Subject: Robot arm for machine tending, 300 a year

Hello,

We fit loading cells to lathes and machining centres. Our customers now lift parts of up to 10 kg by hand, and shifts are hard to staff. We would like you to develop a six-axis industrial robot arm that we can sell with our own control cabinet, about 300 a year.

It must carry 10 kg and reach 1499 mm from the base axis to the wrist centre. Grippers load the wrist with up to 26 N m about the forearm's axis and about the tilt axis, and 11 N m about the flange's own axis. The first three axes should reach 140 degrees a second and the wrist axes 260. Repeatability should be 0.1 mm.

Machines stand all round the arm, so the base must turn a full 180 degrees each way. The wrist end has to enter door gaps 150 mm wide and tilt the tool 100 degrees to either side.

The arm may weigh 125 kg. Our plinths have four M16 threads on a 244 mm square. Grippers follow the ISO 9409-1-63-4-M6 hole pattern and centre on the flange's 80 mm outside. The cabinet drives 220 V motors. There is coolant mist and fine swarf about, so we need IP54.

If power fails, the arm must stay where it is. It must also know its position after a month switched off, and fitters must not have to set it up again after routine service.

We can pay about €12,000 per arm without the cabinet. We understand that you machine, weld, cut sheet and assemble in house, and buy mouldings, forgings, castings of all kinds, extrusions, gears, printed parts and surface treatment nearby.

Could you send us a proposal?

Regards,
Purchasing, cell automation

The designer's answer:

**What 10 kg at 1.5 m asks of the joints**

1. **Lengths.** J2 stands 150 mm ahead of J1, the lower arm is 610 long, and the wrist centre lies 195 above J3 and 713 forward. Reach is 150 + 610 + √(195² + 713²) = 1499 mm.

2. **Worst loads.** The 26 N m limit puts a 10 kg load 26 / 98.1 = 265 mm from J5, or 149 beyond the flange.
   - J2, stretched level: the payload at the flange face gives 98.1 × 1.465 = 144 N m. With the links, I estimate 399, or 414 with the load at 265 mm.
   - J3: payload 98.1 × 1.004 = 98, forearm and wrist at most 73, elbow at most 29, about 200 N m together.
   - J1 carries no weight torque on a level floor, only acceleration.

**Layout**

3. **A plain serial arm.** A parallel linkage could keep the J3 drive, about 7 kg, at the shoulder. That saves 7 × 9.81 × 0.61 = 42 N m at J2. The remaining 357 N m is still too much for the next smaller reducer, the 245 N m unit of J3, so the extra link and bearings buy nothing.

4. **Cables through the middle of J1.** With a solid reducer they would wrap round the table; at 130 mm radius, half a turn takes π × 130 = 408 mm of slack each way. A hollow cycloidal reducer takes a tube of 44 bore for the 32 mm trunk. The motor moves aside and drives a centre gear: 28 and 108 teeth, module 1.5, 102 mm apart.

5. **A J1 stop that moves.** A 14 mm dog against a fixed 16 mm pin would cost 30 / 134 rad = 13 degrees of the circle. The pin therefore slides 17 mm each way in a track. At 180 degrees the dog needs 7 + 8 = 15 mm, so 2 mm remain before the track's end takes the blow.

6. **J5 motor behind the fork.** On the J5 axis, the 95 mm motor would reach 46 + 95 = 141 mm from the centre line and make the wrist end 208 wide. Laid across the forearm and joined by a belt, it leaves 134 over the covers.

**Six drives**

7. Every motor is a 220 V servo with a spring-applied brake and a multi-turn encoder. J1 and J2 share one type, which serves the price.

| Axis | Motor, ratio | Needs, N m | Rated / peak, N m | Speed, °/s |
|---|---|---|---|---|
| J1 | 1.5 kW, 125.5 | acceleration | 460 / 1200 | 165 |
| J2 | 1.5 kW, 121 | 399–414 | 412 / 1029 | 155 |
| J3 | 750 W, 121 | 200 | 230 / 610 | 200 |
| J4 | 400 W, 80 with belt | 26 + 1.6 wrist's weight | 51 / 127 | 290 |
| J5 | 200 W, 80 | 26 + 1.6 own weight | 28 / 57 | 310 |
| J6 | 100 W, 80 | 11 | 17 / 50 | 310 |

   The fastest motors turn at 310 / 6 × 80 = 4130 rpm, below their 5000 limit. J1 to J3 use cycloidal reducers. The wrist uses strain-wave units, which are slim and have their own crossed-roller bearings.

8. **The carriers of J2 and J3 bolt from the motor's side.** Nine M10 pass through the J2 carrier into the arm before the motor closes the bore. To carry the peak by friction, each needs 1029 / (9 × 0.042 × 0.15) = 18 kN. J3's nine M8 need 15 kN. A pilot centres each carrier and a diamond pin clocks it.

9. **J4 is hollow.** Its motor sits beside the barrel and drives through a 40:64 belt, so the four wrist cables pass through a 22 mm bore on the axis.

**Links and covers**

10. **Aluminium above, iron below.** J2 has only 13 N m spare with the load at the flange, the whole arm may weigh only 125 kg, and iron is 2.6 times as dense. Turntable, lower arm, elbow, forearm and wrist body are therefore A356, treated to T6. The pedestal does not move, so it is ductile iron, which also suits the stop track.

11. **Sand castings.** These links are hollow, cored shapes. Pressure dies cannot take sand cores, and 300 sets a year would not carry five large dies at this price. Welded boxes would need many fitted plates round the bearing seats. The lower arm is a hollow section, 110 to 120 wide and 91 deep at its waist, with a 38 mm wide window under its cover and ribs feeding its stop lugs.

12. **An open fork.** Reliefs in the forearm clear the 97 mm wrist collar by 1.5 mm on the radius, which allows 115 degrees of tilt. Both J5 seats are bored in line. J6's motor lies inside the wrist body, and its leads leave through a hollow stub and coil round J5.

13. **Tool flange in C45 steel**, because its M6 threads see repeated tool changes.

**Keeping coolant out and position in**

14. Lip seals run on J1's cable tube and at J4, J5 and J6; the J1 to J3 reducers are ordered with their own round their carriers. O-rings, gaskets and sealant close most fixed faces of drives and covers, but the elbow's neck is open below. The arm cover is only 2 mm thick with screws 169 apart, so it gets soft foam, squeezed from 2 to 1.2 mm at the screws. Solid rubber would bow it.

15. Two 8.5 Ah cells feed the encoders at 0.4 mA: 17 / 0.0004 = 42,500 hours. Each has its own fuse and diode, so one can be changed while the other holds the count.

16. Two base connectors separate the motor phases from the brake and encoder lines. Guard hoses hold the loops at J2 and J3 on the arm's inner side.

**Making**

- Main castings: sand cast round cores, with about 3 mm stock on most machined faces; milled, bored, tapped and painted.
- Forearm covers: one A356 sand casting used on both sides, with a faced land.
- Rings, flanges, tubes, stub and bearing cap: turned. 6061-T6, except the steel J1 tube and tool flange. The seal tracks on the J4 flange and stub are hard anodised, 0.03 mm thick, because the lips would wear bare aluminium; all other faces are masked. Half the layer grows outward, so the stub's track, turned to 39.94, ends at 39.97 and still lets the 40 mm bearing pass.
- Centre gear and pinion: 16MnCr5, turned, hobbed and case-hardened, with ground seats or bore.
- Pulley shaft and stop pin: C45, turned and milled; the shaft's bearing seats are ground.
- Panels, sheet covers, straps, dog and motor plates: laser-cut, bent where needed, so no press tools.
- Gaskets: cut from sheet. Elbow cap: turned acetal. Battery board: etched FR4.
- Bought: motors, reducers, belts, pulleys, bearings, seals, connectors, cells, cables and screws.

**Assembly and service**

1. Press the bearing onto the centre gear. Build gear, ring and cable tube onto the J1 reducer, and bolt it under the turntable.
2. Set the table on the pedestal and bolt the carrier from below, through the bottom opening. Fit the J1 motor.
3. Fit the J2 reducer, the lower arm, then the J2 motor.
4. Build the elbow with its J3 reducer and J4 drive. Bolt it to the arm and fit the J3 motor.
5. Fit forearm, wrist body, J5 drive and stub, then the J6 drive and flange.
6. Pull in the harness, close the covers, grease J1 to J3 through three inlet plugs (four more are outlets and drain) and set the zeros with pins, a key and a gauge.

Sliding motor plates tension both belts. Changing the J4 belt means opening the four wrist cables; how to do so without losing the zeros of J5 and J6 is still open, as the check below says.

**Check against the brief**

- Reach 1499 mm: met.
- 10 kg at full reach: to be tested. At the flange face I estimate 399 of J2's rated 412 N m, a margin of only 3%. With the full 26 N m wrist moment, J2 is missed by 2 N m on its life rating; the peak rating covers it. Working there all the time would cost the reducer 1 − (412 / 414)^(10/3) = 1.6% of its life, but the miss stays open: before release the sum is to be repeated with weighed links and cables, and whatever then exceeds 412 N m must come off the arm or go to a larger J2 reducer.
- Wrist moments 26, 26 and 11 N m: met at rest for J4, with 27.6 of 51 N m, and for J6, with 11 of 17. For J5 it is not shown: its 0.4 N m spare rests on an estimated own weight of 1.6 N m. The wrist must be weighed; above 2 N m it has to be lightened or given a larger J5 reducer. Load acceleration is held to 1 g, where J5 needs 2 × 27.6 = 55 of 57 N m; whether the rest covers seal drag and the load's own inertia is to be tested. If not, the controller must hold the load to less than 1 g.
- J3 acceleration is held to 10 rad/s² at rated load, to keep the J4 bearing below 225 N m. When J2 speeds up at the same time, the two must share that limit. This costs cycle time.
- Speeds: met by the gearing, at least 155 and 290 degrees a second, for short moves: the motors then run above their rated 3000 rpm. Under full load they are to be tested: J3 then gives 200 × 3.49 = 698 W at the joint, before losses, from a 750 W motor.
- Base turn ±180 degrees: met. Tilt: met, 115 degrees. Door gap: met, 134 mm, with the fork square to the gap.
- Mass 125 kg: to be weighed. The estimate is 122.7 kg without cables, which is tight: it leaves 2.3 kg for them. Their weight must be added up before the design is released, and any excess taken off, first from the pedestal's 14 mm iron walls.
- Plinth holes, gripper holes, 80 mm centring and 220 V: met. The flange recess is 50 mm, not the standard's 40, so tools that centre inside will not fit.
- Repeatability and IP54: to be tested.
- Holding without power: to be tested at full stretch; J2's brake sees 414 / 121 = 3.4 N m. The brakes of J4 and J5 act through their belts, so a broken belt would let that axis drop. Before release, the belts' strength must be checked at peak torque. The manual has both belts inspected every year and renewed after 10,000 hours at the latest, and forbids work under a gripper that is not propped.
- Position after a month off, and through a cell change: met by calculation. Missed for belt changes: a new belt shifts the motor against its joint, and the J4 belt also means unplugging the J5 and J6 encoders, so these axes must be zeroed again. Against the shift, the manual sets how a belt is changed: joint pinned or keyed, motor braked, new belt on the same teeth. What remains of it is to be tested against the 0.1 mm. The J4 belt also needs line plugs in the four wrist cables behind the rear cover, and a backup cell that feeds the J5 and J6 encoders from the forearm's side of those plugs. The model has neither. Before release, it has to be worked out how the plugs and the cables' bends fit into the 40 mm between the housing's rear face and the J4 cable tube, and where the cell sits and how it is wired.
- €12,000: not costed, so not shown; prices for drives, castings and machining have to be gathered and summed. Sand castings, laser-cut covers, a shared motor type and one forearm cover for both sides serve it.
- Only J1 to J3 have hard stops, without buffers. They are to back up the controller's limits and need inspection after a hit; whether they halt the loaded arm from full speed is to be tested. The blow must be calculated first, and buffers added if the stops cannot take it.

design.py (build123d, millimetres) builds the pieces and their assembly, and ends with product, the parts list, where each made piece names the folder of its shop programs. Its other words: bodies: what moves as one, the first standing still; joins: how the copies of a body hold; joints: a tree, each at 0 in the pose drawn; stops: copies that meet at the end of a range; couples: gears, screws, belts and cables; followers: pushed along until they touch; cables: drawn only; order: each copy with the way it comes from, and how far; show: about six seconds of the product at work; stands: false if it is held, hung or bolted down; mounted: what a wall, door or bench holds; pushed: stays until it is moved on; yearly: how many are made in a year; spec: the ratings, loads, sizes and flows of such a product; drives: what moves each axis; tools: tool points with their payload; unit: two parts of one bought reducer or screw. Part 1 of 4:

FILE: design.py
"""Six-axis industrial robot arm: 10 kg payload, 1499 mm reach."""

import functools
import math

from build123d import *


# ---------------------------------------------------------------- skeleton
SHOULDER_X, SHOULDER_Z = 150, 475  # J2 from J1 and the floor
ARM_LENGTH = 610  # J2 to J3
ELBOW_RISE = 195  # J3 to the J4 line
WRIST_X = 713  # along the J4 line, from above J3 to the wrist centre
TOOL_X = 116  # wrist centre to the tool face
LEAN, PITCH = 30.5, 6.7
DRAFT = math.tan(math.radians(1.2))
STOCK = 3  # left on a casting's faces for the mill
LEAD = 0.5  # lead-in chamfers
CORD, RING_WIDE, RING_DEEP = 2, 2.7, 1.5  # O-rings and their grooves: squeezed 25%, filled 78%
GASKET_T, GASKET_GAP = 1.5, 1.2  # flat gaskets, as cut and as squeezed
FOAM_T = 2  # the arm's gasket, as cut: soft closed-cell EPDM foam (ASTM D1056 2A1), which its thin cover can squeeze from screw to screw
DOWEL_GRIP = 0.02  # a dowel's hole is reamed this much under size
DIAMOND_D, DIAMOND_LONG, DIAMOND_LAND = 8, 20, 2  # the pins that clock the carriers of J1 to J3; with the pilot's play they take up 0.1 of error in their distance from it
ZERO_D = 6  # reamed holes for the zero pin of J1 and J2; each axis is zeroed with a pin or key through two marks, one on each link
THREAD_PITCH = {3: 0.5, 4: 0.7, 5: 0.8, 6: 1, 8: 1.25, 10: 1.5, 14: 2}
CLEARANCE = {3: 3.4, 4: 4.5, 5: 5.5, 6: 6.6, 8: 9, 10: 11}
HEAD = {3: 5.5, 4: 7, 5: 8.5, 6: 10, 8: 13, 10: 16, 14: 21}  # ISO 4762
SAFETY = {4: (4.3, 0.5), 8: (8.4, 0.8)}  # bore and thickness of the ribbed lock washers under screws with a short grip; they are no wider than the heads


def polar(r, angle, centre=(0, 0)):
    return (centre[0] + r * math.cos(math.radians(angle)), centre[1] + r * math.sin(math.radians(angle)))


def ring(count, circle, first=0, centre=(0, 0)):
    """Evenly spaced spots on a bolt circle."""
    return [polar(circle / 2, first + 360 * k / count, centre) for k in range(count)]


def threes(r, first):
    """Three groups of three spots, between the cranks of a cycloidal reducer."""
    return [polar(r, first + 120 * k + a) for k in range(3) for a in (-32, 0, 32)]


def grid(us, vs):
    return [(u, v) for u in us for v in vs]


# ---------------------------------------------------------------- base
FOOT_BACK, FOOT_FRONT, FOOT_HALF, FOOT_HIGH = -155, 145, 145, 21
FOOT_HOLES, FOOT_SEAT = grid((-134, 110), (-122, 122)), 35  # 18 for M16 floor bolts; the seats take an ISO 7089 washer and a socket of 33
HATCH_AT, HATCH_D, HATCH_WAY, HATCH_DEEP, PEDESTAL_FLOOR = (10, 0), 210, 176, 8, 22  # the bottom plate lies in a recess above the feet
HATCH_SCREWS = ring(8, 196, 22.5)
PEDESTAL_TOP, DECK_TOP, DECK_UNDER, DECK_SEATS = 241, 236, 213, 215
PEDESTAL_WALL = 14
# height, front, start of the front chamfer (y), its end (x), side, start of the rear chamfer (x), its end (y), back
PEDESTAL_ROWS = [(17, 137, 70, 84, 138, -66, 110, -114), (23, 133, 68, 81, 134, -65, 107, -110), (30, 130, 66, 79, 132, -68, 106, -109),
                 (72, 128, 66, 79, 128, -98, 114, -109), (236, 118, 63, 78, 115, -98, 106, -109), (244, 115, 61, 76, 112, -96, 104, -106)]
PANEL_X, PANEL_HALF, PANEL_LOW, PANEL_HIGH, PANEL_T = -119, 106, 72, 228, 4
PANEL_SCREWS = grid((-99, 0, 99), (PANEL_LOW + 7, PANEL_HIGH - 7))
WINDOW_HALF, WINDOW_LOW, WINDOW_HIGH = 94, 90, 206  # behind the panel
POWER_Y, SIGNAL_Y, PLUG_Z = -72, 72, 143  # two heavy-duty connectors, size 10B
PLUG_SCREWS = grid((-16, 16), (-41.5, 41.5))
BOARD_Y, BOARD_Z, BOARD_W, BOARD_H, BOARD_T, BOARD_LIFT = 4, 178, 84, 44, 1.6, 6
BOARD_HOLES = grid((-BOARD_W / 2 + 4.5, BOARD_W / 2 - 4.5), (-BOARD_H / 2 + 4.5, BOARD_H / 2 - 4.5))
BOARD_INLETS, BOARD_OUTLETS = grid((-14, 14), (-16,)), grid(range(-25, 26, 10), (12,))
CELL_D, CELL_L, CELL_Y, CELL_Z, HOLDER_SPAN = 26, 50, BOARD_Y, 120, 84  # two ER26500
PANEL_EARTH, EARTH_X, EARTH_Y, EARTH_Z = (-45, 150), -112, -40, 100  # earth screws on the panel and on a tab in the window
BASE_CLIP_X, BASE_CLIP = 106, (23, 104)  # on the front wall
LUG_TOP, LUG_HALF, LUG_FRONT = 244, 37, 155
STOP_R, STOP_TRAVEL, STOP_PIN_D, STOP_PIN_HIGH, STOP_PIN_AT, STOP_PLATE_T = 134, 17, 16, 25, -16, 6
SHOE_LONG, SHOE_WIDE, SHOE_HIGH = 30, 22, 8  # the pin's foot, which slides in a greased track
STOP_SCREWS = grid((119, 149), (-31, 31))
ZERO1, ZERO1_SEAT = (-79, 101), 250  # on the far side

# ---------------------------------------------------------------- J1 and the turntable
RING_D, CASE1_LOW, RING_LOW, TABLE_LOW = 221, 253, 275, 301
CASE1_BODY, CASE1_TOP, CARRIER1_D, CARRIER1_LOW = 182, 296, 150, 233
CASE1_SCREWS = ring(8, 205, 22.5)
CARRIER1_SCREWS, CARRIER1_DOWEL = ring(9, 120), polar(60, 20)
TUBE1_D, TUBE1_BORE, TUBE1_SCREWS, TUBE1_GROOVE = 50, 44, ring(4, 68, 45), 8
TABLE_O_RING = 184
WAY1, WAY1_D, WAY1_O_RING = (-10, 59), 6, 10  # the grease's way through the carrier
BASE_PLUG = ("+Y", 114.5, (WAY1[0], 224), 57)  # J1's grease inlet and drain, under the reducer: side, level, spot and length of the way
MODULE, WHEEL_TEETH, PINION_TEETH, BACKLASH = 1.5, 108, 28, 0.1
MOTOR1_Y, MOTOR1_Z = MODULE * (WHEEL_TEETH + PINION_TEETH) / 2, 395
WHEEL_LOW, WHEEL_FACE, WHEEL_SCREWS = 312, 16, ring(6, 100)
WHEEL_PILOT, WHEEL_SEAT, WHEEL_BORE = 70.04, 65.008, 54  # the seat is 65 k5
BEARING1_LOW, DOME_TOP = 335, 374
CABLE_SEAL_D, CABLE_SEAL_T, SEAL1_D, SEAL1_LOW = 73, 5, 68, 361  # the cables' seal, and the lip seal under it
BELL = [(0, 290, 0), (122.4, 290, 0), (125, 326, 50), (116, 346, 10), (78, 349, 12), (65, 376, 8), (0, 378, 0)]  # radius, height, fillet
UPRIGHT_NEAR, UPRIGHT_FAR, UPRIGHT_BOSS = -46, 22, -60
UPRIGHT = [(44, 320, 3), (44, 392, 30), (66, 500, 60), (105, 561, 50), (196, 561, 45), (235, 516, 25), (235, 441, 6), (161, 312, 3), (108, 303, 3)]
TABLE_POCKET = [(72, 345, 8), (146, 330, 8), (182, 388, 8), (72, 398, 8)]  # lightens the upright from the far side
POCKET_FLOOR, STOP_BOSS_R, STOP_BOSS_HIGH = UPRIGHT_NEAR + 12, 16, 20  # a boss on that pocket's floor carries the thread of the first J2 stop
EYE_AT, EYE_PAD_TOP = (135, -13), 584  # the robot is lifted with its lower arm 15 forward and its forearm hanging, which brings its weight under the eye
ZERO2_R = 103  # above J2: through the eye's pad into the arm's stop lug
SHELF_BACK, SHELF_TOP, DOG_X, DOG_T, DOG_LOW, DOG_TIP = -147, 352, -130, 10, 251, 14
DOG_SCREWS = grid((-30, 30), (316,))
SHELF_HOLES = grid((-136,), (-36, 0, 36)) + grid((-121,), (-25, 25))
SIDE_PAD_Y, SIDE_PAD_HOLES = -122, grid((-41, 39), (315,))
STRAP_X, STRAP_Z, STRAP_T, STRAP_SCREWS = -51, 388, 3, (-3, 23)
TONGUE_X, TONGUE_Y, TONGUE_SCREWS = 12, -47, (12, 28)
J2_STOPS = [polar(98, a, (SHOULDER_X, SHOULDER_Z)) for a in (262, 213)]
TABLE_CLIPS = [(54, (11, 460)), (70, (11, 515))]  # for the trunk and for the guard of the J2 loop, on the upright's back: x and spot
# side, level, spot and length of the way: J1's outlet, the drain of its gear room, and J2's outlet
TABLE_PLUGS = [("+Z", 346, (-77, 26), 15), ("+Y", 141, (0, 322), 16), ("+Z", 561, (172, 4), 39)]

# ---------------------------------------------------------------- lower arm: z from J2 to J3
# z; outer face: half width, y; flank: half width, from y, to y; inner face: half width, y
ARM_ROWS = [(0, 61, -149, 80, -129, -85, 74, -79), (45, 56, -163, 75, -140, -96, 61, -85), (90, 48, -186, 68, -160, -115, 45, -97),
            (135, 37, -203, 63, -172, -134, 34, -108), (180, 31, -205, 60, -175, -141, 30, -112), (460, 30, -205, 55, -172, -140, 30, -112),
            (497, 33, -203, 57, -166, -128, 33, -105), (535, 41, -180, 61, -149, -107, 42, -91), (572, 48, -153, 66, -130, -90, 53, -81),
            (610, 50, -141, 68, -120, -82, 60, -76)]
ARM_WALL, ARM_LAND, DISH_DEEP, DISH_ENDS = 7, -203, 9, (135, 497)
ARM_FACE2, ARM_FACE3, PILOT = -75, -72, 3
# ribs inside the arm, from each joint's boss to its stop lug, which they feed as it freezes and brace: half width, and the side outline (y, z, radius)
LUG_RIBS = [(18, [(-105, 36, 2), (-124, 62, 12), (-124, 88, 12), (-107, 114, 2)]), (15, [(-96, 584, 2), (-112, 564, 10), (-112, 538, 10), (-100, 520, 2)])]
ARM_COVER_SCREWS = grid((-25, 25), (148, 317, 486))
ARM_WINDOW = (-19, 19, DISH_ENDS[0] + 20, DISH_ENDS[1] - 20, 12)  # under the cover
ARM_PORTS, PORT_D, PORT_Y = (185, 450), 34, -113  # cable ways in the inner wall
GREASE_PLUGS = [(-38, 4, -138), (-27, 580, -139)]  # inlets of J2 and J3: x, z, and the y of the seat
WELL_D, WELL_DEEP = 26, 14  # under each carrier's bore, where the grease comes in
ARM_BOSS_Y, ARM_CLIPS, ARM_EARTH = -127, grid((7.5,), (265, 372)), (7.5, 335)  # under the cover
SHEET = 2

# ---------------------------------------------------------------- elbow: origin on J3, x along the forearm
HUB_NEAR, HUB_BOSS, HUB_FAR = -52, -58, -2
HUB = [(-72, 72, 3), (28, 72, 3), (62, 78, 8), (102, 40, 8), (90, 4, 4), (77, -1, 4), (43, -70, 60), (-72, -70, 68)]
J3_STOPS = [polar(84, a) for a in (22, 46)]
ZERO3, ZERO3_D = (71, 0), 5  # from J3, in the arm and in the elbow, clear of the reducer's flange
BARREL_BACK, BARREL_FRONT, BARREL_HALF, BARREL_WALL = 68, 210, 73, 7
BARREL = [(0, 79, 0), (-33, 78, 30), (-BARREL_HALF, 36, 25), (-BARREL_HALF, -38, 20), (-46, -72, 10), (0, -73, 0)]  # y, and z from the J4 line
# y, then the side outline from the rear top round the front and the underside
NECK_ROWS = [(-57, [(82, 150), (150, 150), (150, 34), (84, 6), (46, 62), (82, 96)]),
             (-54, [(76, 151), (174, 151), (174, 41), (84, 3), (41, 64), (76, 98)]),
             (-46, [(73, 151), (196, 151), (196, 47), (83, 0), (36, 66), (73, 100)]),
             (-31, [(70, 152), (216, 152), (216, 53), (78, -4), (31, 67), (70, 102)]),
             (0, [(60, 153), (218, 153), (218, 52), (50, -17), (18, 70), (56, 122)]),
             (6, [(61, 152), (217, 152), (217, 58), (52, -15), (20, 70), (57, 122)]),
             (12, [(62, 152), (217, 152), (217, 64), (70, 48), (50, 70), (58, 122)]),
             (50, [(66, 151), (216, 151), (216, 99), (90, 64), (64, 74), (68, 120)]),
             (86, [(72, 146), (215, 139), (215, 131), (120, 114), (78, 116), (79, 128)])]
CAP_AT, CAP_Y, CAP_D, CAP_BORE, CAP_GROOVE = (128, 62), -55.5, 45, 38, -3.5
ELBOW_PLUG, ELBOW_CLIP = ("-X", -70, (-12, 12), 34), (-58, -8)  # J3's grease outlet, and the clip beside the motor
FLOOR_Z, FLOOR_T, FLOOR_WAY_X, FLOOR_WAY_D = 138, 8, 94, 22  # cable way into the belt's room
SIDE_PLATE = [(150, 152, 3), (214, 152, 3), (214, 118, 3), (179, 118, 2), (179, 107, 3), (150, 107, 3)]
SIDE_PLATE_Y, SIDE_PLATE_SCREWS = -72, [(155, 147), (205, 147), (205, 123), (155, 112)]
GUARD = [(-29, 104, 3), (-20, 112, 3), (46, 113, 8), (72, 139, 3), (82, 129, 3), (1, 54, 3), (-27, 55, 3)]
GUARD_SCREWS = [(-22, 100), (-20, 62), (66, 125)]
MOTOR4_Y, WING_END, WING_HALF, WING_FRONT = 115, 154, 52, 134
REAR_COVER = [(-30, 76, 28), (-71, 35, 24), (-71, -37, 20), (-44, -70, 10), (50, -70, 10), (74, -48, 8), (WING_END - 2, -48, 10),
              (WING_END - 2, 48, 10), (62, 48, 8), (30, 76, 28)]  # y, and z from the J4 line
REAR_SCREWS = [(0, 69), (-55, 43), (-55, -43), (0, -64), (72, -42), (144, -41), (144, 41), (72, 42)]
CASE4_SEAT, CASE4_HIGH, OUTPUT4_X, INPUT4_X, BELT4_X = 174, 16, 201, 112, 119
CASE4_SCREWS, OUTPUT4_SCREWS, TUBE4_SCREWS = ring(12, 100, 15), ring(16, 68, 11.25), ring(3, 42)
FLAT4, FLAT4_LONG = 18, 8  # two flats on the reducer's input shaft, for the pulley's set screws: from the axis, and along it
PLATE4_T, PLATE4_SCREWS = 5, grid((-20, 20), (-42, 42))
SEAL4_D, SEAL4_WIDE = 120, 8
ZERO4_R, ZERO4_KEY = 76, 5  # floor and width of the slot for the zero key, in the housing's pad and the flange's rim
BELT_PITCH, SMALL_TEETH, LARGE_TEETH, GROOVE_D, GROOVE_DEEP = 3, 40, 64, 2, 1.3  # HTD 3M

# ---------------------------------------------------------------- forearm: origin on the J4 line above J3
FLANGE4_D, ROOT_X, ROOT_T, ROOT_D, ROOT_PILOT = 158, 224, 14, 118, 86
ROOT_SCREWS = [polar(51.5, 45 + 90 * k + a) for k in range(4) for a in (-13, 0, 13)]
ROOT_DOWEL = (51.5, 0)
# x, half width, half height, corner radius
FOREARM_ROWS = [(230, 42, 42, 39), (440, 44, 44, 41), (480, 45, 45, 38), (510, 48, 49, 26), (535, 51, 54, 12), (555, 52, 56, 6), (580, 52, 56, 6)]
FOREARM_BORE, FOREARM_WALL, CHEEK_R, CHEEK_IN, CHEEK_OUT, THROAT_X = 74, 4.5, 55, 29, 50, 633
COVER_TIP, COVER_TIP_HALF, COVER_KNEE, COVER_KNEE_HALF, COVER_RIM, COVER_HIGH = 484, 24, 544, 57, 5, 17
COVER_SCREWS = [(491, 0)] + grid((549,), (-50.5, 50.5)) + grid((647,), (-50, 50)) + [polar(48.8, a, (WRIST_X, 0)) for a in (-50, 50)]
MOTOR5_X, ROOM5_HALF, PLATE5_Y, PLATE5_T, BELT5_Y = 575, 44, -38, 5, -56
PLATE5_SCREWS = grid((-16, 16), (-38.5, 38.5))
CASE5_SEAT, CASE5_HIGH, CASE5_D, CAP5_RIM, CASE5_SCREWS = -36, 10, 90, 3.5, ring(8, 82)
NOSE5_D, SEAL5_D, SEAL5_WIDE = 65, 75, 5  # the reducer's output and its lip seal
# from the wrist centre toward the near cheek: the 688 in the output, the face that carries the wave generator, and the 6901 in the cap
PILOT5_LOW, WAVE5_SEAT, INPUT5_LOW = 26, 38, 44
PILOT5_D, INPUT5_D, PILOT5_WIDE, INPUT5_WIDE = 8.004, 12.005, 5, 6  # their seats on the pulley's shaft, 8 k5 and 12 k5, and their widths
WAVE5_SCREWS = ring(4, 20, 45)
STUB_SEAL_WIDE = 4  # a lip seal, flush with the inside of the far cheek and open toward the wrist, keeps water from the 6808
BEARING5_Y, COIL_ROOM_D, COIL_FLOOR = CHEEK_IN + STUB_SEAL_WIDE + 0.5, 84, 40  # the 6808 floats in the far cheek; the J6 leads coil in the room beyond it
ZERO5, ZERO5_D = (31, 0), 4  # through the stub's flange into the far cheek
CHEEK_CLIP_Y, CHEEK_CLIP = 41, (641, 16)
CHEEK_ROOM_HALF = 41  # the cored rooms in both cheeks keep a full wall to the reliefs for the wrist's collar
LINE_PLUG_X, LINE_PLUG_LONG, LINE_PLUG_D, LINE_PLUGS = 562, 32, 12, [(49.5, 37), (36.5, 37)]  # of the J6 leads, above the J5 motor: y and z

# ---------------------------------------------------------------- wrist: origin at its centre
WRIST_HALF, WRIST_HIGH, WRIST_BACK, WRIST_ROOM = 28, 37, -37, 21.5
COLLAR_D, COLLAR_BACK, COLLAR_FRONT = 97, 69, 84
OUTPUT5_SCREWS = [polar(28.5, a + b) for a in (90, 270) for b in (-24, 0, 24)]
SPIGOT5_D, SPIGOT5_LONG = 25, 5  # of the J5 output and of the stub, in one bore through the wrist
STUB_D, STUB_BORE, STUB_FLANGE, STUB_TOP, STUB_SCREWS = 40, 20, 70, BEARING5_Y + 12, ring(4, 32, 45)
STUB_CLIP_AT, STUB_CLIP_ANGLE = (-23.5, -8.5), 150  # x and z of its screw
LEAD_WAY = (-8, 8, -29, 29, 4)  # above and below the J6 motor, for the outlets of its leads
RING6_D, RING6_LOW, RING6_TOP, RING6_SCREWS = 94, 90, 98, ring(12, 87, 15)
MOTOR6_X, OUTPUT6_X, OUTPUT6_D, OUTPUT6_DOWEL, WAVE6_END = 76, 103, 70, polar(28, 11.25), 98.5
TOOL_D, TOOL_CIRCLE = 80, 63  # the centring outside (h8), holes and dowel hole are those of ISO 9409-1-63-4-M6
TOOL_RECESS, TOOL_RECESS_DEEP = 50, 6
TOOL_SCREWS, TOOL_HOLES = ring(8, TOOL_CIRCLE, 22.5), ring(8, TOOL_CIRCLE, 180)
ZERO6_D = 3  # in the rims of flange and ring, for a gauge with two pins

# ---------------------------------------------------------------- bought drives
# frame, spigot, its height, bolt circle, screw, flange, shaft, its length, key, stator, brake, encoder (lengths), encoder's diameter,
# plugs (behind the flange, diameter, reach from the axis, offset across)
MOTORS = {
    "1500 W": dict(frame=130, spigot=110, o_ring=115, rise=5, circle=145, m=8, flange=12, shaft=22, long=55, key=6, stator=62, brake=50, encoder=56, cap=70, sockets=[(127, 22, 60, 0), (154, 16, 56, 0)]),
    "750 W": dict(frame=90, spigot=80, o_ring=83, rise=3, circle=100, m=6, flange=10, shaft=16, long=35, key=5, stator=84, brake=44, encoder=30, cap=72, sockets=[(114, 24, 72, 9), (139, 20, 68, -10)]),
    "400 W": dict(frame=60, spigot=50, rise=3, circle=70, m=4, flange=7, shaft=14, long=30, key=5, stator=54, brake=28, encoder=24, cap=54, sockets=[(70, 18, 61, 5), (91, 15, 55, -7)]),
    "200 W": dict(frame=60, spigot=50, rise=3, circle=70, m=4, flange=7, shaft=14, long=23, key=5, stator=48, brake=28, encoder=19, cap=54, sockets=[(58, 14, 38, 0), (84, 12, 36, 0)]),
    "100 W": dict(frame=40, spigot=30, rise=2.5, circle=46, m=3, flange=5, shaft=8, long=20, key=3, stator=52, brake=26, encoder=18, cap=32, sockets=[(70, 10, 26, 0), (84, 8, 24, 0)]),  # outlets of flying leads
}
END_SCREW = {"1500 W": (6, 16), "750 W": (5, 16), "100 W": (3, 8)}  # thread in the shaft's end, and its depth
# stock pulleys on the inputs of J4 and J5: teeth, face, bore, hub, its length, set screw, and its place from the middle of the belt
PULLEYS = {4: dict(teeth=LARGE_TEETH, face=10, bore=38, hub=50, long=13, m=5, screw=12), 5: dict(teeth=SMALL_TEETH, face=7, bore=10, hub=15, long=2.5, m=4, screw=0)}
# cycloidal reducers of J2 and J3, from the case's seat: flange, its height, body, its depth, carrier, its face and back, screw circles, input gear
CYCLOID = {
    2: dict(flange=159, high=13, body=130, deep=44, carrier=108, o_ring=99, face=UPRIGHT_BOSS - ARM_FACE2 + PILOT, back=46, case_m=6, case=ring(12, 144, 15), out_m=10, out=threes(42, 0), sunk=4, engaged=20, dowel=polar(42, 60), gear=36, motor="1500 W", gap=UPRIGHT_FAR - UPRIGHT_BOSS),
    3: dict(flange=133, high=12, body=108, deep=36, carrier=90, o_ring=78, face=HUB_BOSS - ARM_FACE3 + PILOT, back=38, case_m=5, case=ring(12, 121, 0), out_m=8, out=threes(31, 48), sunk=0, engaged=15, dowel=polar(31, 108), gear=28, motor="750 W", gap=HUB_FAR - HUB_BOSS),
}

# ---------------------------------------------------------------- harness
# for each motor its power and brake cable and its encoder cable, and the arm's earth wire: diameter and place in the bundle
CABLES = {1: [(9, polar(11.6, 45)), (6, polar(12.7, 157))], 2: [(9, polar(11.6, 225)), (6, polar(9.7, 315))], 3: [(7, polar(8.8, 0)), (5, polar(7.6, 90))],
          4: [(6, polar(8.2, 180)), (5, polar(7.6, 270))], 5: [(6, polar(4.1, 45)), (5, polar(4.1, 135))], 6: [(6, polar(4.1, 225)), (5, polar(4.1, 315))], "earth": [(4, polar(8.7, 135))]}
CORES6 = [(1.8, ring(6, 4.2)), (2, ring(3, 3))]  # the J6 motor's leads have no sheath: six high-flex cores for power and brake, and three screened pairs for the encoder
SPREAD = 1.45  # the bundle opens by this much where it passes a seal
TRUNK_D, BUNDLE_D, GUARD_D, PAIR_D = 32, 25, 28, 12  # all the cables, those beyond J2, the guard round these, and those of J6


# ================================================================ modelling helpers
CUTS = {}  # for each piece, the features that a machine cuts, as its function lists them
CUTTING, FLATS, HOLES = [], [], []


def piece(make):
    """Builds a piece once, and keeps its list of features."""
    @functools.cache
    @functools.wraps(make)
    def build(*sizes):
        CUTTING.clear()
        part = make(*sizes)
        CUTS[make.__name__] = list(CUTTING)
        return part
    return build


class Side:
    """A flat face that looks along an axis ("-Y") at a level on it; u and v are the other two coordinates, in their order."""

    def __init__(self, way, level=0):
        self.way, self.level, self.axis, self.sign = way, level, "XYZ".index(way[1]), int(way[0] + "1")
        self.normal = Vector(*[self.sign * (k == self.axis) for k in range(3)])

    def point(self, u, v, lift=0):
        place = [u, v]
        place.insert(self.axis, self.level + self.sign * lift)
        return Vector(*place)

    def at(self, u=0, v=0, lift=0):
        return Location(Plane(self.point(u, v, lift), x_dir=(0, 1, 0) if self.axis == 0 else (1, 0, 0), z_dir=self.normal))

    def spots(self, spots, lift=0):
        return [self.at(u, v, lift) for u, v in spots]


def box(u0, u1, v0, v1, r=0):
    return [(u0, v0, r), (u1, v0, r), (u1, v1, r), (u0, v1, r)]


def moved(corners, du=0, dv=0):
    return [(c[0] + du, c[1] + dv, *c[2:]) for c in corners]


def mirrored(half):
    """A whole outline from its half, which starts and ends on u = 0."""
    return half + [(-u, v, r) for u, v, r in half[-2:0:-1]]


def inset(corners, d):
    """The outline with every side moved inward by d."""
    points = [Vector(u, v) for u, v, _ in corners]
    turn = math.copysign(1, sum(a.cross(b).Z for a, b in zip(points, points[1:] + points[:1])))
    result = []
    for k, (p, (_, _, r)) in enumerate(zip(points, corners)):
        a, b = (p - points[k - 1]).normalized(), (points[(k + 1) % len(points)] - p).normalized()
        q = p + Vector(-a.Y - b.Y, a.X + b.X) * (turn * d / (1 + a.dot(b)))
        result.append((q.X, q.Y, r and max(r - d * math.copysign(1, turn * a.cross(b).Z), 0.5)))
    return result


def outline(side, corners, blend=False):
    """A closed wire on a side through corners (u, v, radius), which are arcs or conic blends."""
    points, ends, edges = [side.point(u, v) for u, v, _ in corners], [], []
    for k, (p, (_, _, r)) in enumerate(zip(points, corners)):
        a, b = (points[k - 1] - p).normalized(), (points[(k + 1) % len(points)] - p).normalized()
        half = math.acos(max(-1, min(1, a.dot(b)))) / 2
        ends.append((p + a * (r / math.tan(half)), p + (a + b).normalized() * (r / math.sin(half) - r), p + b * (r / math.tan(half))) if r else (p, None, p))
    for p, (start, middle, end), following in zip(points, ends, ends[1:] + ends[:1]):
        if middle is not None:
            edges.append(Edge.make_bezier(start, p, end) if blend else Edge.make_three_point_arc(start, middle, end))
        if (following[0] - end).length > 1e-5:
            edges.append(Edge.make_line(end, following[0]))
    return Wire(edges)


def prism(side, corners, height):
    return Solid.extrude(Face(outline(side, corners)), side.normal * height)


def lofted(way, levels, smooth=False, blend=False):
    """A solid through outlines [(level, corners), ...] across an axis."""
    return Solid.make_loft([outline(Side(way, level), corners, blend) for level, corners in levels], ruled=not smooth)


def slab(corners, low, high, edge=0, way="+Y"):
    """A cast block between two levels, with draft both ways from the parting at 0 and eased end edges."""
    widest = min(max(0, low), high)
    levels = {widest: 0}
    for end, inward in ((low, 1), (high, -1)):
        if end != widest:
            levels.update({end + inward * edge: 0, end + inward * edge * 0.3: edge * 0.3, end: edge} if edge else {end: 0})
    return lofted(way, [(level, inset(corners, abs(level - widest) * DRAFT + ease)) for level, ease in sorted(levels.items())])


def spun(profile, place=Location(), arc=360):
    """A solid of revolution about the z of place, from (radius, z) or (radius, z, fillet)."""
    return place * Solid.revolve(Face(outline(Side("+Y"), [(*p, 0)[:3] for p in profile])), arc, Axis.Z)


def rod(d, low, high, place=Location(), bore=0):
    return spun([(bore / 2, low), (d / 2, low), (d / 2, high), (bore / 2, high)], place)


def between(rows, x):
    """The row at x, on curves that pass through the given rows without overshooting them, and end level."""
    rates = [[(v - u) / (b[0] - a[0]) for u, v in zip(a, b)] for a, b in zip(rows, rows[1:])]
    level = [1] + [0] * len(rows[0])
    slopes = [level, *([2 * p * q / (p + q) if p * q > 0 else 0 for p, q in zip(a, b)] for a, b in zip(rates, rates[1:])), level]
    k = max(i for i in range(len(rows) - 1) if rows[i][0] <= x)
    h = rows[k + 1][0] - rows[k][0]
    t = (x - rows[k][0]) / h
    return [(1 + 2 * t) * (1 - t) ** 2 * a + t * (1 - t) ** 2 * h * p + t * t * (3 - 2 * t) * b + t * t * (t - 1) * h * q
            for a, b, p, q in zip(rows[k], rows[k + 1], slopes[k], slopes[k + 1])]


def steps(low, high, count):
    return [low + (high - low) * k / count for k in range(count + 1)]


def remove(*solids):
    add(list(solids), mode=Mode.SUBTRACT)


# ---------------------------------------------------------------- features: each is listed for its program, and cut_features() takes them from the part being built
def cut_features():
    for cutters in (FLATS, HOLES):
        if cutters:
            remove(*cutters)
        cutters.clear()


def turn(profile):
    """The turned body, from (radius, z) or (radius, z, chamfer), up the outside and back down the inside."""
    points, path = [Vector(*p[:2]) for p in profile], []
    for k, p in enumerate(points):
        size = (*profile[k], 0)[2]
        near = [p + (points[j % len(points)] - p).normalized() * size for j in (k - 1, k + 1)] if size else [p]
        path += [(round(q.X, 4), round(q.Y, 4)) for q in near]
    CUTTING.append(dict(kind="turn", profile=path))
    add(spun(path))


def pocket(side, corners, height, name):
    """A milled flat on the side, inside a convex outline, cleared to a height above it."""
    CUTTING.append(dict(kind="pocket", side=side, corners=corners, height=height, name=name))
    FLATS.append(prism(side, corners, height))


def skim(side, at, d, height, name, island=0):
    """A round milled flat, or a ring about an island."""
    CUTTING.append(dict(kind="round", side=side, at=at, d=d, low=0, high=height, island=island, lead=0, name=name))
    FLATS.append(rod(d, 0, height, side.at(*at), island))


def bore(side, at, d, depth, name, lead=LEAD):
    """A finished bore with a flat floor and a lead-in."""
    CUTTING.append(dict(kind="round", side=side, at=at, d=d, low=-depth, high=0, island=0, lead=lead, name=name))
    mouth = [(d / 2, -lead), (d / 2 + lead, 0)] if lead else [(d / 2, 0)]
    HOLES.append(spun([(0, -depth), (d / 2, -depth), *mouth, (0, 0)], side.at(*at)))


def back_face(side, at, d, through, name):
    """A round flat behind a wall, which is cut from the side through a bore in it."""
    CUTTING.append(dict(kind="back_face", side=side, at=at, d=d, through=through, name=name))
    FLATS.append(rod(d, -5, 0, side.at(*at)))


def lead_in(side, at, d, name):
    """The chamfer at the far end of a bore that is cut from the other side."""
    CUTTING.append(dict(kind="lead_in", side=side, at=at, d=d, low=-5, lead=LEAD, name=name))
    HOLES.append(spun([(0, -2 * LEAD), (d / 2 - LEAD, -2 * LEAD), (d / 2 + LEAD, 0), (0, 0)], side.at(*at)))


def drilled(d, depth, point=140):
    return [(0, -depth - d / 2 / math.tan(math.radians(point / 2))), (d / 2, -depth)]


def drill(side, spots, d, depth, name, above=0, point=140):
    CUTTING.append(dict(kind="drill", side=side, spots=spots, d=d, depth=depth, above=above, point=point, name=name))
    HOLES.extend(spun([*drilled(d, depth, point), (d / 2, above), (0, above)], place) for place in side.spots(spots))


def counterbore(side, spots, d, height, name):
    """Flat seats for screw heads on the side."""
    CUTTING.append(dict(kind="counterbore", side=side, spots=spots, d=d, depth=0, above=height, name=name))
    HOLES.extend(rod(d, 0, height, place) for place in side.spots(spots))


def ream(side, spots, d, depth, name, above=0):
    core = round(d) - 0.2
    CUTTING.append(dict(kind="ream", side=side, spots=spots, d=d, depth=depth, above=above, pilot=core, drilled=depth + 0.5, name=name))
    HOLES.extend(spun([*drilled(core, depth + 0.5), (core / 2, -depth), (d / 2, -depth), (d / 2, above), (0, above)], place) for place in side.spots(spots))


def tap(side, spots, m, depth, name, pitch=None, above=0):
    pitch = pitch or THREAD_PITCH[m]
    core, deeper = round(m - pitch, 2), depth + 2 * pitch
    CUTTING.append(dict(kind="tap", side=side, spots=spots, d=m, pitch=pitch, depth=depth, above=above, pilot=core, drilled=deeper, name=name))
    HOLES.extend(spun([*drilled(core, deeper), (core / 2, -depth), (m / 2, -depth), (m / 2, above), (0, above)], place) for place in side.spots(spots))


def cross_hole(start, end, d, name):
    """A hole that is drilled at a slant, from one point to another."""
    run = end - start
    CUTTING.append(dict(kind="cross_hole", at=start, along=run.normalized(), d=d, depth=run.length, name=name))
    HOLES.append(spun([*drilled(d, run.length, 118), (d / 2, 0), (0, 0)], Location(Plane(start, z_dir=-run))))


def grease_port(way, level, at, length):
    """Seat, thread and way for a plug M10x1."""
    side = Side(way, level)
    counterbore(side, [at], 14, 16, "grease plug seat")
    tap(side, [at], 10, 10, "grease plug", pitch=1)
    drill(side, [at], 7, length, "grease way")


def face_groove(side, at, inner, name):
    """For an O-ring of this bore, in a flat face."""
    CUTTING.append(dict(kind="face_groove", side=side, at=at, d=inner + CORD, name=name))
    HOLES.append(rod(inner + CORD + RING_WIDE, -RING_DEEP, 0, side.at(*at), inner + CORD - RING_WIDE))


def shaft_groove(d, z):
    """For an O-ring, in a turned outside."""
    CUTTING.append(dict(kind="shaft_groove", d=d, z=z))
    remove(rod(d + 1, z - RING_WIDE / 2, z + RING_WIDE / 2, bore=d - 2 * RING_DEEP))


def slot(u, v, travel, width, along="u"):
    du, dv = (travel, 0) if along == "u" else (0, travel)
    return box(u - du - width / 2, u + du + width / 2, v - dv - width / 2, v + dv + width / 2, width / 2)


def sheet(corners, t, holes=(), windows=(), bends=(), base=0):
    """A cut blank on z = 0, inside corners or a wire, with holes (x, y, d) and windows, folded at bends (x of the line, angle); base is an x that stays flat."""
    top = Side("+Z")
    inner = [Wire.make_circle(d / 2, Plane((x, y, 0))) for x, y, d in holes] + [outline(top, w) for w in windows]
    flat = Face(corners if isinstance(corners, Wire) else outline(top, corners), inner)
    CUTTING.append(dict(kind="sheet", flat=flat, t=t, bends=bends, base=base, radius=t, k=0.38))
    blank = Solid.extrude(flat, (0, 0, t))
    if not bends:
        return add(blank)
    zones = [(x - math.radians(abs(a)) * 1.38 * t / 2, x + math.radians(abs(a)) * 1.38 * t / 2, a) for x, a in bends]
    limits = [-2000, *[x for z in zones for x in z[:2]], 2000]
    place, parts = Location(), []
    for k, (x0, x1) in enumerate(zip(limits[::2], limits[1::2])):
        parts.append(place * (blank & prism(Side("+Z", -1), box(x0, x1, -500, 500), t + 2)).solid())
        if x0 < base < x1:
            home = place.inverse()
        if k < len(zones):
            start, end, angle = zones[k]
            span = (blank & prism(Side("+Z", -1), box(start, end, -500, 500), t + 2)).bounding_box()
            pivot = Vector(start, 0, 2 * t if angle > 0 else -t)
            cross = Face(outline(Side("+X", start), box(span.min.Y, span.max.Y, 0, t)))
            parts.append(place * Solid.revolve(cross, abs(angle), Axis(pivot, (0, -angle, 0))))
            place = place * Pos(pivot) * Rot(0, -angle, 0) * Pos(-pivot) * Pos(start - end, 0, 0)
    add([home * p for p in parts])


def gear_teeth(teeth, low, high):
    """Cuts involute gaps of 20 degrees into a turned blank, with a tooth on +x."""
    CUTTING.append(dict(kind="hob", teeth=teeth, low=low, high=high))
    pitch_r = MODULE * teeth / 2
    base_r, root_r, tip_r = pitch_r * math.cos(math.radians(20)), pitch_r - 1.25 * MODULE, pitch_r + MODULE + 0.3
    involute = lambda r: math.degrees(math.tan(a := math.acos(min(1, base_r / r))) - a)
    gap = lambda r: 90 / teeth + math.degrees(BACKLASH / 2 / pitch_r) - involute(pitch_r) + involute(r)
    start_r = root_r + 0.3 * MODULE
    flanks = [[Vector(*polar(r, way * gap(r)), low) for r in (start_r, pitch_r, tip_r)] for way in (-1, 1)]
    root = [Vector(*polar(root_r, way * gap(start_r) * 0.55), low) for way in (-1, 1)]
    edges = [Edge.make_three_point_arc(*f) for f in flanks] + [Edge.make_line(a, b) for a, b in ((flanks[0][2], flanks[1][2]), (flanks[0][0], root[0]), root, (root[1], flanks[1][0]))]
    cutter = Solid.extrude(Face(Wire.combine(edges)[0]), (0, 0, high - low))
    remove(*[Rot(0, 0, 360 * (k + 0.5) / teeth) * cutter for k in range(teeth)])


def pulley_d(teeth):
    return round(teeth * BELT_PITCH / math.pi - 0.76, 2)


def keyway(shaft, key, low, high):
    """DIN 6885 keyway on +x of a bore."""
    reach = shaft / 2 + key * 0.45
    CUTTING.append(dict(kind="keyway", w=key, to=reach, low=low, high=high))
    remove(prism(Side("+Z", low), box(0, reach, -key / 2, key / 2), high - low))


# ================================================================ castings: each has its body as cast and the room that its core keeps free
# Turntable, lower arm, elbow housing, forearm and wrist body are A356-T6: the foundry solution treats and ages them before they are machined.
def pedestal_section(row, wall=0):
    z, front, front_y, front_x, half, rear_x, rear_y, back = row
    corners = mirrored([(0, front + front_y * DRAFT, 0), (front_y, front, 8), (half, front_x, 22), (half, rear_x, 8), (rear_y, back, 4), (0, back - rear_y * DRAFT, 0)])
    return z, inset([(x, y, r) for y, x, r in corners], wall)


@functools.cache
def pedestal_casting():
    with BuildPart() as body:
        add(lofted("+Z", [pedestal_section(row) for row in PEDESTAL_ROWS]))
        add(slab(box(-200, 200, -20, PEDESTAL_TOP + 2.4), -160, 160), mode=Mode.INTERSECT)
        foot = box(FOOT_BACK - 2, FOOT_FRONT + 3, -10, FOOT_HIGH + 2.5, 2)
        level = lambda y, corner=0: (y, [(x - math.copysign(corner, x), z, r) for x, z, r in inset(foot, abs(y) * DRAFT)])
        add(lofted("+Y", [level(-FOOT_HALF - 1, 12), level(-FOOT_HALF + 11), level(0), level(FOOT_HALF - 11), level(FOOT_HALF + 1, 12)]))
        remove(*[prism(Side("+Z", -10), [(-62, s * 141, 0), (72, s * 141, 0), (84, s * 150, 0), (-74, s * 150, 0)], 40) for s in (-1, 1)])
        remove(prism(Side("-Z", -STOCK - 2), box(-200, 200, -200, 200), 20))
        add(slab(box(PANEL_X - STOCK - 2, -95, PANEL_LOW - 5, PANEL_HIGH + 5, 4), -PANEL_HALF - 3, PANEL_HALF + 3, 2))
        add(slab([(105, 178, 2), (120, 178, 2), (129, 207, 40), (LUG_FRONT + 1, 230, 4), (LUG_FRONT + 1, LUG_TOP + STOCK, 2), (105, LUG_TOP + STOCK, 2)], -LUG_HALF, LUG_HALF, 3))
        add(slab(box(-100, -58, 222, ZERO1_SEAT + 4.5, 3), -114, 114, 2))  # seat for the zero mark
    with BuildPart() as room:
        rows = [*PEDESTAL_ROWS[2:4], (DECK_UNDER - 3, 120, 64, 79, 117, -98, 107, -109)]
        ends = [pedestal_section((z, *row[1:]), PEDESTAL_WALL + 3) for z, row in ((PEDESTAL_FLOOR, rows[0]), (DECK_UNDER, rows[-1]))]
        add(lofted("+Z", [ends[0], *[pedestal_section(row, PEDESTAL_WALL) for row in rows], ends[1]]))
        add(rod(HATCH_WAY, -30, PEDESTAL_FLOOR + 5, Pos(*HATCH_AT, 0)))
        add(prism(Side("-X", -80), box(-WINDOW_HALF, WINDOW_HALF, WINDOW_LOW, WINDOW_HIGH - 1, 8), 60))
        add(rod(78, 200, 270))
        remove(prism(Side("-X", PEDESTAL_ROWS[3][-1] + PEDESTAL_WALL - 1), box(EARTH_Y - 14, EARTH_Y + 14, WINDOW_LOW - 8, EARTH_Z + 8, 4), 60))  # earth tab
        remove(spun([(0, -12), (9, -12), (7, 0), (0, 0)], Side("-X", BASE_CLIP_X).at(*BASE_CLIP)))
    return body.part, room.part


@piece
def make_pedestal():
    body, room = pedestal_casting()
    under, back = Side("-Z", 0), Side("-X", PANEL_X)
    with BuildPart() as part:
        add(body)
        remove(room)
        pocket(under, box(FOOT_BACK - 15, FOOT_FRONT + 15, -FOOT_HALF - 15, FOOT_HALF + 15, 12), 7, "floor face")
        pocket(Side("-Z", 3), box(-60, 72, -FOOT_HALF - 15, FOOT_HALF + 15, 12), 4, "relief between the feet")
        pocket(Side("-Z", 3), box(FOOT_BACK - 15, FOOT_FRONT + 15, -48, 48, 12), 4, "relief between the feet")
        drill(under, FOOT_HOLES, 18, FOOT_HIGH + 4, "floor bolt holes")
        counterbore(Side("+Z", FOOT_HIGH - 2), FOOT_HOLES, FOOT_SEAT, 14, "floor bolt seats")
        bore(under, HATCH_AT, HATCH_D + 2, HATCH_DEEP, "recess for the bottom plate", 0)
        tap(Side("-Z", HATCH_DEEP), moved(HATCH_SCREWS, *HATCH_AT), 4, 9, "bottom plate screws")
        skim(Side("+Z", DECK_TOP), (0, 0), RING_D + 5, 21, "deck")
        pocket(Side("+Z", ZERO1_SEAT), box(-112, -46, -126, 126, 11), 7, "seat for the zero mark")
        ream(Side("+Z", ZERO1_SEAT), [ZERO1], ZERO_D, 10, "zero pin hole")
        bore(Side("+Z", DECK_TOP), (0, 0), CARRIER1_D + 0.04, DECK_TOP - CARRIER1_LOW, "seat of the J1 carrier")
        seat = Side("+Z", CARRIER1_LOW)
        bore(seat, (0, 0), 84, 22, "way for the cable tube")
        drill(seat, CARRIER1_SCREWS, CLEARANCE[10], 23, "carrier screws")
        back_face(Side("+Z", DECK_SEATS), (0, 0), 140, 84, "seat of the carrier screws")
        ream(seat, [CARRIER1_DOWEL], DIAMOND_D - DOWEL_GRIP, DIAMOND_LONG / 2, "carrier dowel")
        drill(seat, [WAY1], WAY1_D, CARRIER1_LOW - BASE_PLUG[2][1], "grease way")
        face_groove(seat, WAY1, WAY1_O_RING, "O-ring round the grease way")
        grease_port(*BASE_PLUG)
        pocket(Side("+Z", LUG_TOP), box(102, LUG_FRONT + 8, -LUG_HALF - 6, LUG_HALF + 6, 7), 5, "top of the stop lug")
        end, side = STOP_TRAVEL + SHOE_LONG / 2, SHOE_WIDE / 2 + 0.2  # the track's ends take the blow
        pocket(Side("+Z", LUG_TOP - SHOE_HIGH - 0.2), box(STOP_R - side, STOP_R + side, -end, end, 5), SHOE_HIGH + 0.2, "track of the stop pin")
        tap(Side("+Z", LUG_TOP), STOP_SCREWS, 5, 11.5, "stop plate screws")
        pocket(back, box(-PANEL_HALF - 12, PANEL_HALF + 12, PANEL_LOW - 12, PANEL_HIGH + 12, 12), 7, "panel face")
        tap(back, PANEL_SCREWS, 5, 10, "panel screws")
        pocket(Side("-X", EARTH_X), box(EARTH_Y - 20, EARTH_Y + 20, EARTH_Z - 7, EARTH_Z + 20, 7), EARTH_X - PANEL_X, "bare seat for the earth lug")
        tap(Side("-X", EARTH_X), [(EARTH_Y, EARTH_Z)], 4, 9.5, "earth screw")
        tap(Side("-X", BASE_CLIP_X), [BASE_CLIP], 5, 10, "cable clip")
        cut_features()
    return part.part

@functools.cache
def turntable_casting():
    shoulder = Side("-Y").at(SHOULDER_X, SHOULDER_Z)
    with BuildPart() as body:
        add(spun(BELL))
        add(slab(box(-140, 140, TABLE_LOW - 6, 400), -140, 140), mode=Mode.INTERSECT)
        add(slab(UPRIGHT, UPRIGHT_NEAR, UPRIGHT_FAR + STOCK, 2))
        add(lofted("+Y", [(1, [(62, 306, 3), (62, 420, 3), (226, 436, 3), (157, 314, 3)]), (22, [(63, 307, 3), (63, 419, 3), (225, 434, 3), (156.5, 315, 3)]),
                          (56, [(70, 308, 3), (70, 326, 3), (152, 326, 3), (146, 316, 3)])]))  # gusset under the J2 motor
        add(spun([(0, 30), (83, 30), (83, -UPRIGHT_NEAR), (79, -UPRIGHT_BOSS + STOCK), (0, -UPRIGHT_BOSS + STOCK)], shoulder))
        add([spun([(0, 30), (15, 30), (13, -UPRIGHT_NEAR + 3.5), (0, -UPRIGHT_NEAR + 3.5)], Side("-Y").at(*at)) for at in J2_STOPS])
        add(slab(box(124, 179, 550, EYE_PAD_TOP + STOCK, 2), UPRIGHT_NEAR - 2, 8, 1))
        add(slab(box(222, 234.3, SHOULDER_Z - 10, SHOULDER_Z + 12, 1), UPRIGHT_NEAR - 3, -30, 0.5))  # block for the J2 pointer
        add(slab(box(ZERO1[0] - 10, -60, TABLE_LOW - 2.5, 322, 2), 60, ZERO1[1] + 10, 1))  # lug for the zero pin of J1
        seat = lambda y, half, low: (y, inset(box(-half, half, low, MOTOR1_Z + STOCK + 3, 6), (y - 36) * DRAFT))
        add(lofted("+Y", [seat(38, 66, 302), seat(134, 66, 302), seat(160, 66, 345), seat(MOTOR1_Y + 66, 58, 372)]))  # seat of the J1 motor
        add(slab([(SHELF_BACK, SHELF_TOP + STOCK, 2), (-100, SHELF_TOP + STOCK, 2), (-100, 297, 2), (DOG_X - STOCK, 297, 2), (DOG_X - STOCK, 334, 3), (SHELF_BACK, 335, 2)], -48, 48, 1))
        add([slab(box(x - 13, x + 13, 298.5, 330, 2), SIDE_PAD_Y - 2, -95, 1) for x, _ in SIDE_PAD_HOLES])
        add(slab(box(STRAP_X - 13, STRAP_X + 11, 355, STRAP_Z + STOCK, 3), STRAP_SCREWS[0] - 11, STRAP_SCREWS[1] + 10, 2))
        add([slab(box(x - STOCK, x + 18, z - 9, z + 9, 3), -20, y + 9, 1) for x, (y, z) in TABLE_CLIPS])
    with BuildPart() as room:
        add(spun([(0, 280), (84, 280), (84, 329, 4), (37, 329), (37, 343), (30, 343), (30, 410), (0, 410)]))
        add(spun([(0, WHEEL_LOW), (22, WHEEL_LOW, 4), (22, 345), (50, 345, 8), (50, 410), (0, 410)], Pos(0, MOTOR1_Y, 0)))
        add(spun([(0, -40), (52, -40), (52, 14), (62, 14), (62, 80), (0, 80)], shoulder))
        add(prism(Side("+Y", POCKET_FLOOR), TABLE_POCKET, 110))
        boss = moved(box(-STOP_BOSS_R, STOP_BOSS_R, -STOP_BOSS_R, 2 * STOP_BOSS_R, STOP_BOSS_R - 1), *J2_STOPS[0])  # runs into the pocket's roof
        remove(lofted("+Y", [(POCKET_FLOOR - 1, boss), (POCKET_FLOOR + STOP_BOSS_HIGH, inset(boss, 1.5))]))
    return body.part, room.part


@piece
def make_turntable():
    body, room = turntable_casting()
    unit, motor, shoulder = CYCLOID[2], MOTORS["1500 W"], (SHOULDER_X, SHOULDER_Z)
    under, boss, far, seat = Side("-Z", TABLE_LOW), Side("-Y", UPRIGHT_BOSS), Side("+Y", UPRIGHT_FAR), Side("+Z", MOTOR1_Z)
    with BuildPart() as part:
        add(body)
        remove(room)
        skim(under, (0, 0), 290, 7, "face for the J1 ring")
        ream(under, [ZERO1], ZERO_D, 22, "zero pin hole of J1")
        bore(under, (0, 0), 176.04, 32, "gear room and pilot")
        bore(Side("-Z", TABLE_LOW + 32), (0, 0), 85.02, BEARING1_LOW + 10 - TABLE_LOW - 32, "seat of the 6813 bearing")  # its outer ring slides in
        bore(Side("-Z", BEARING1_LOW + 10), (0, 0), 77, 2, "relief for its inner ring", 0)
        face_groove(under, (0, 0), TABLE_O_RING, "O-ring on the J1 ring")
        tap(under, CASE1_SCREWS, 8, 19, "ring screws")
        pocket(seat, box(-70, 70, MOTOR1_Y - 65.5, MOTOR1_Y + 72, 6), 8, "J1 motor face")
        bore(seat, (0, MOTOR1_Y), motor["spigot"] + 0.04, 8, "J1 motor pilot")
        face_groove(seat, (0, MOTOR1_Y), motor["o_ring"], "O-ring under the J1 motor")
        bore(Side("+Z", 347), (0, MOTOR1_Y), 50, 347 - WHEEL_LOW + 4, "pinion room", 0)
        tap(seat, ring(4, motor["circle"], 45, (0, MOTOR1_Y)), 8, 16, "J1 motor screws")
        dome = Side("+Z", DOME_TOP)
        skim(dome, (0, 0), 75, 6, "top of the dome")
        pocket(dome, box(-34, 36, -72, 30, 6), 6, "top of the dome")
        bore(dome, (0, 0), CABLE_SEAL_D, CABLE_SEAL_T, "seat of the cable seal")
        bore(Side("+Z", DOME_TOP - CABLE_SEAL_T), (0, 0), SEAL1_D, DOME_TOP - CABLE_SEAL_T - SEAL1_LOW, "seat of the J1 seal")
        tap(dome, [(x, TONGUE_Y) for x in TONGUE_SCREWS], 4, 10, "short strap screws")
        pocket(Side("+Z", STRAP_Z), box(STRAP_X - 19, STRAP_X + 19, -20, 36, 7), 5, "long strap seat")
        tap(Side("+Z", STRAP_Z), [(STRAP_X, y) for y in STRAP_SCREWS], 8, 16, "long strap screws")
        pocket(Side("+Z", SHELF_TOP), box(SHELF_BACK - 8, -92, -56, 56, 11), 5, "shelf")
        tap(Side("+Z", SHELF_TOP), SHELF_HOLES, 6, 10, "shelf holes")
        pocket(Side("+Z", EYE_PAD_TOP), box(116, 187, -56, 16, 11), 5, "eye pad")
        pocket(Side("+Z", 562), box(156, 191, -25, 22, 11), 24, "back of the eye pad")
        tap(Side("+Z", EYE_PAD_TOP), [EYE_AT], 8, 15, "lifting eye")
        skim(boss, shoulder, 166, 5, "face for the J2 reducer")
        bore(boss, shoulder, unit["body"] + 0.04, unit["back"] + 3, "J2 reducer bore")
        bore(Side("-Y", UPRIGHT_BOSS + unit["back"] + 3), shoulder, motor["spigot"] + 0.04, unit["gap"] - unit["back"] + 1, "J2 motor pilot")
        tap(boss, moved(unit["case"], *shoulder), 6, 15, "J2 case screws")
        stops = Side("-Y", UPRIGHT_NEAR - 1)
        counterbore(stops, J2_STOPS, 28, 4, "stop seats")
        tap(stops, J2_STOPS, 14, 23, "J2 stops")
        ream(Side("-Y", UPRIGHT_NEAR - 2), [(SHOULDER_X, SHOULDER_Z + ZERO2_R)], ZERO_D, 57, "zero pin hole of J2")
        tap(Side("+X", 234), [(UPRIGHT_NEAR + 2, SHOULDER_Z + 1)], 4, 8, "pointer screw", above=1)
        for x, z in SIDE_PAD_HOLES:
            pocket(Side("-Y", SIDE_PAD_Y), box(x - 17, x + 17, z - 20, z + 20, 7), 4, "side pad")
        tap(Side("-Y", SIDE_PAD_Y), SIDE_PAD_HOLES, 8, 8, "side pad holes")
        pocket(far, box(SHOULDER_X - 67, SHOULDER_X + 95, SHOULDER_Z - 67, SHOULDER_Z + 96, 11), 14, "J2 motor face")
        lead_in(far, shoulder, motor["spigot"] + 0.04, "J2 motor pilot")
        face_groove(far, shoulder, motor["o_ring"], "O-ring under the J2 motor")
        tap(far, ring(4, motor["circle"], 45, shoulder), 8, 16, "J2 motor screws")
        pocket(Side("-X", DOG_X), box(-56, 56, 290, 331, 7), 5, "face for the stop dog")
        tap(Side("-X", DOG_X), DOG_SCREWS, 8, 17, "stop dog screws")
        for x, (y, z) in TABLE_CLIPS:
            pocket(Side("-X", x), box(-32, 32, z - 15, z + 15, 11), 5, "seat of a cable clip")
            tap(Side("-X", x), [(y, z)], 5, 10, "cable clip")
        for port in TABLE_PLUGS:
            grease_port(*port)
        cut_features()
    return part.part


def arm_skin(z):
    _, w, outer, half, start, end, inner_w, inner = between(ARM_ROWS, z)
    return [(0, outer - w * DRAFT, 0), (w, outer, 3), (half, start, 8), (half, end, 4), (inner_w, inner, 4), (0, inner + inner_w * DRAFT, 0)]


def arm_dish(z):
    _, w, outer, *_ = between(ARM_ROWS, z)
    return [(0, outer - 8, 0), (w + 7, outer - 8, 0), (w - 14, outer + DISH_DEEP, 14), (0, outer + DISH_DEEP, 0)]


def arm_room(z):
    _, w, outer, half, start, end, inner_w, inner = between(ARM_ROWS, z)
    floor = between([(0, -109), (90, -110), (180, -119), (460, -119), (535, -103), (610, -99)], z)[1]
    roof = outer + DISH_DEEP + ARM_WALL
    flank = max(start + 3, roof + 6)
    return [(0, roof, 0), (w - 2, roof, 4), (half - ARM_WALL, flank, 4), (half - ARM_WALL, min(end - 3, floor - 5), 4), (inner_w - 4, floor, 4), (0, floor, 0)]


def arm_body(section, low=0, high=ARM_LENGTH, ridged=False):
    """A length of the arm's skin, dish or room, lofted from row to row and closed by a round end where it stops on a joint's axis."""
    whole = lambda z: mirrored(section(z)) if ridged else section(z)[1:-1] + [(-u, v, r) for u, v, r in section(z)[-2:0:-1]]
    levels = [row[0] for row in ARM_ROWS if low <= row[0] <= high]
    joints = [(z, way) for z, way in ((0, 1), (ARM_LENGTH, -1)) if z in (low, high)]
    parts = [lofted("+Z", [(z, whole(z)) for z in steps(a, b, 3)], smooth=True, blend=True) for a, b in zip(levels, levels[1:])]
    parts += [Solid.revolve(Face(outline(Side("+Z", z), section(z), blend=True)), 180, Axis((0, 0, z), (0, way, 0))) for z, way in joints]
    seams = levels[1:-1] + [z for z, _ in joints]
    seam = lambda face: face.geom_type == GeomType.PLANE and abs(face.normal_at().Z) > 0.999 and round(face.center().Z) in seams
    return Solid(Shell([face for part in parts for face in part.faces() if not seam(face)]))


def stop_lug(z, near, far, half, top):
    """The lug on the arm's inner side that meets the stop screws: from a joint at z, between two radii, half an angle to each side."""
    way = 1 if z == 0 else -1
    corner = lambda r, s: (s * r * math.sin(math.radians(half)), z + way * r * math.cos(math.radians(half)), 0)
    with BuildPart() as lug:
        add(prism(Side("+Y", -104), [corner(near, -1), (0, corner(near, 1)[1] - 2 * way, 0), corner(near, 1), corner(far - 10, 1), (0, z + way * far, 0), corner(far - 10, -1)], top + 106))
        add(slab(box(-120, top + 1, -200, 900), -80, 80, way="+X"), mode=Mode.INTERSECT)
    return lug.part


@functools.cache
def lower_arm_casting():
    inner = Side("+Y")
    with BuildPart() as body:
        add(arm_body(arm_skin, ridged=True))
        bosses = [spun([(0, -98), (r - 12, -98), (r, face - 10), (r, face + 6), (0, face + 6)], inner.at(0, z)) & slab(box(-120, face + STOCK + 1, -200, 900), -90, 90, way="+X")
                  for z, r, face in ((0, 78, ARM_FACE2), (ARM_LENGTH, 64, ARM_FACE3))]
        zero_mark = slab(box(-93, ARM_FACE3 - 3, ARM_LENGTH - 8, ARM_LENGTH + 8, 4), 55, ZERO3[0] + 6, 3, "+X")
        add([*bosses, zero_mark, stop_lug(0, 94, 116, 25, -52), stop_lug(ARM_LENGTH, 80, 96, 27, -63)])
    with BuildPart() as room:
        add(arm_body(arm_room))
        remove(*[rod(20, -160, -90, inner.at(x, z)) for x, z, _ in GREASE_PLUGS])
        remove(*[slab(corners, -half, half, way="+X") for half, corners in LUG_RIBS])
        remove(*[spun([(0, -12), (7, -12), (5.5, 2), (0, 2)], place) for place in Side("-Y", ARM_BOSS_Y).spots([*ARM_CLIPS, ARM_EARTH])])
        add([rod(PORT_D - 2 * STOCK, -130, -95, inner.at(0, z)) for z in ARM_PORTS])
        add(prism(Side("-Y", -180), box(*ARM_WINDOW), 45))
    with BuildPart() as dishes:
        add(arm_body(arm_dish, high=DISH_ENDS[0]))
        add(arm_body(arm_dish, low=DISH_ENDS[1]))
        remove(spun([(0, 122), (32, 122), (21, 137, 2), (0, 137)], Side("-Y").at(0, ARM_LENGTH)))  # boss in the upper dish
    return body.part, Compound([room.part, dishes.part])
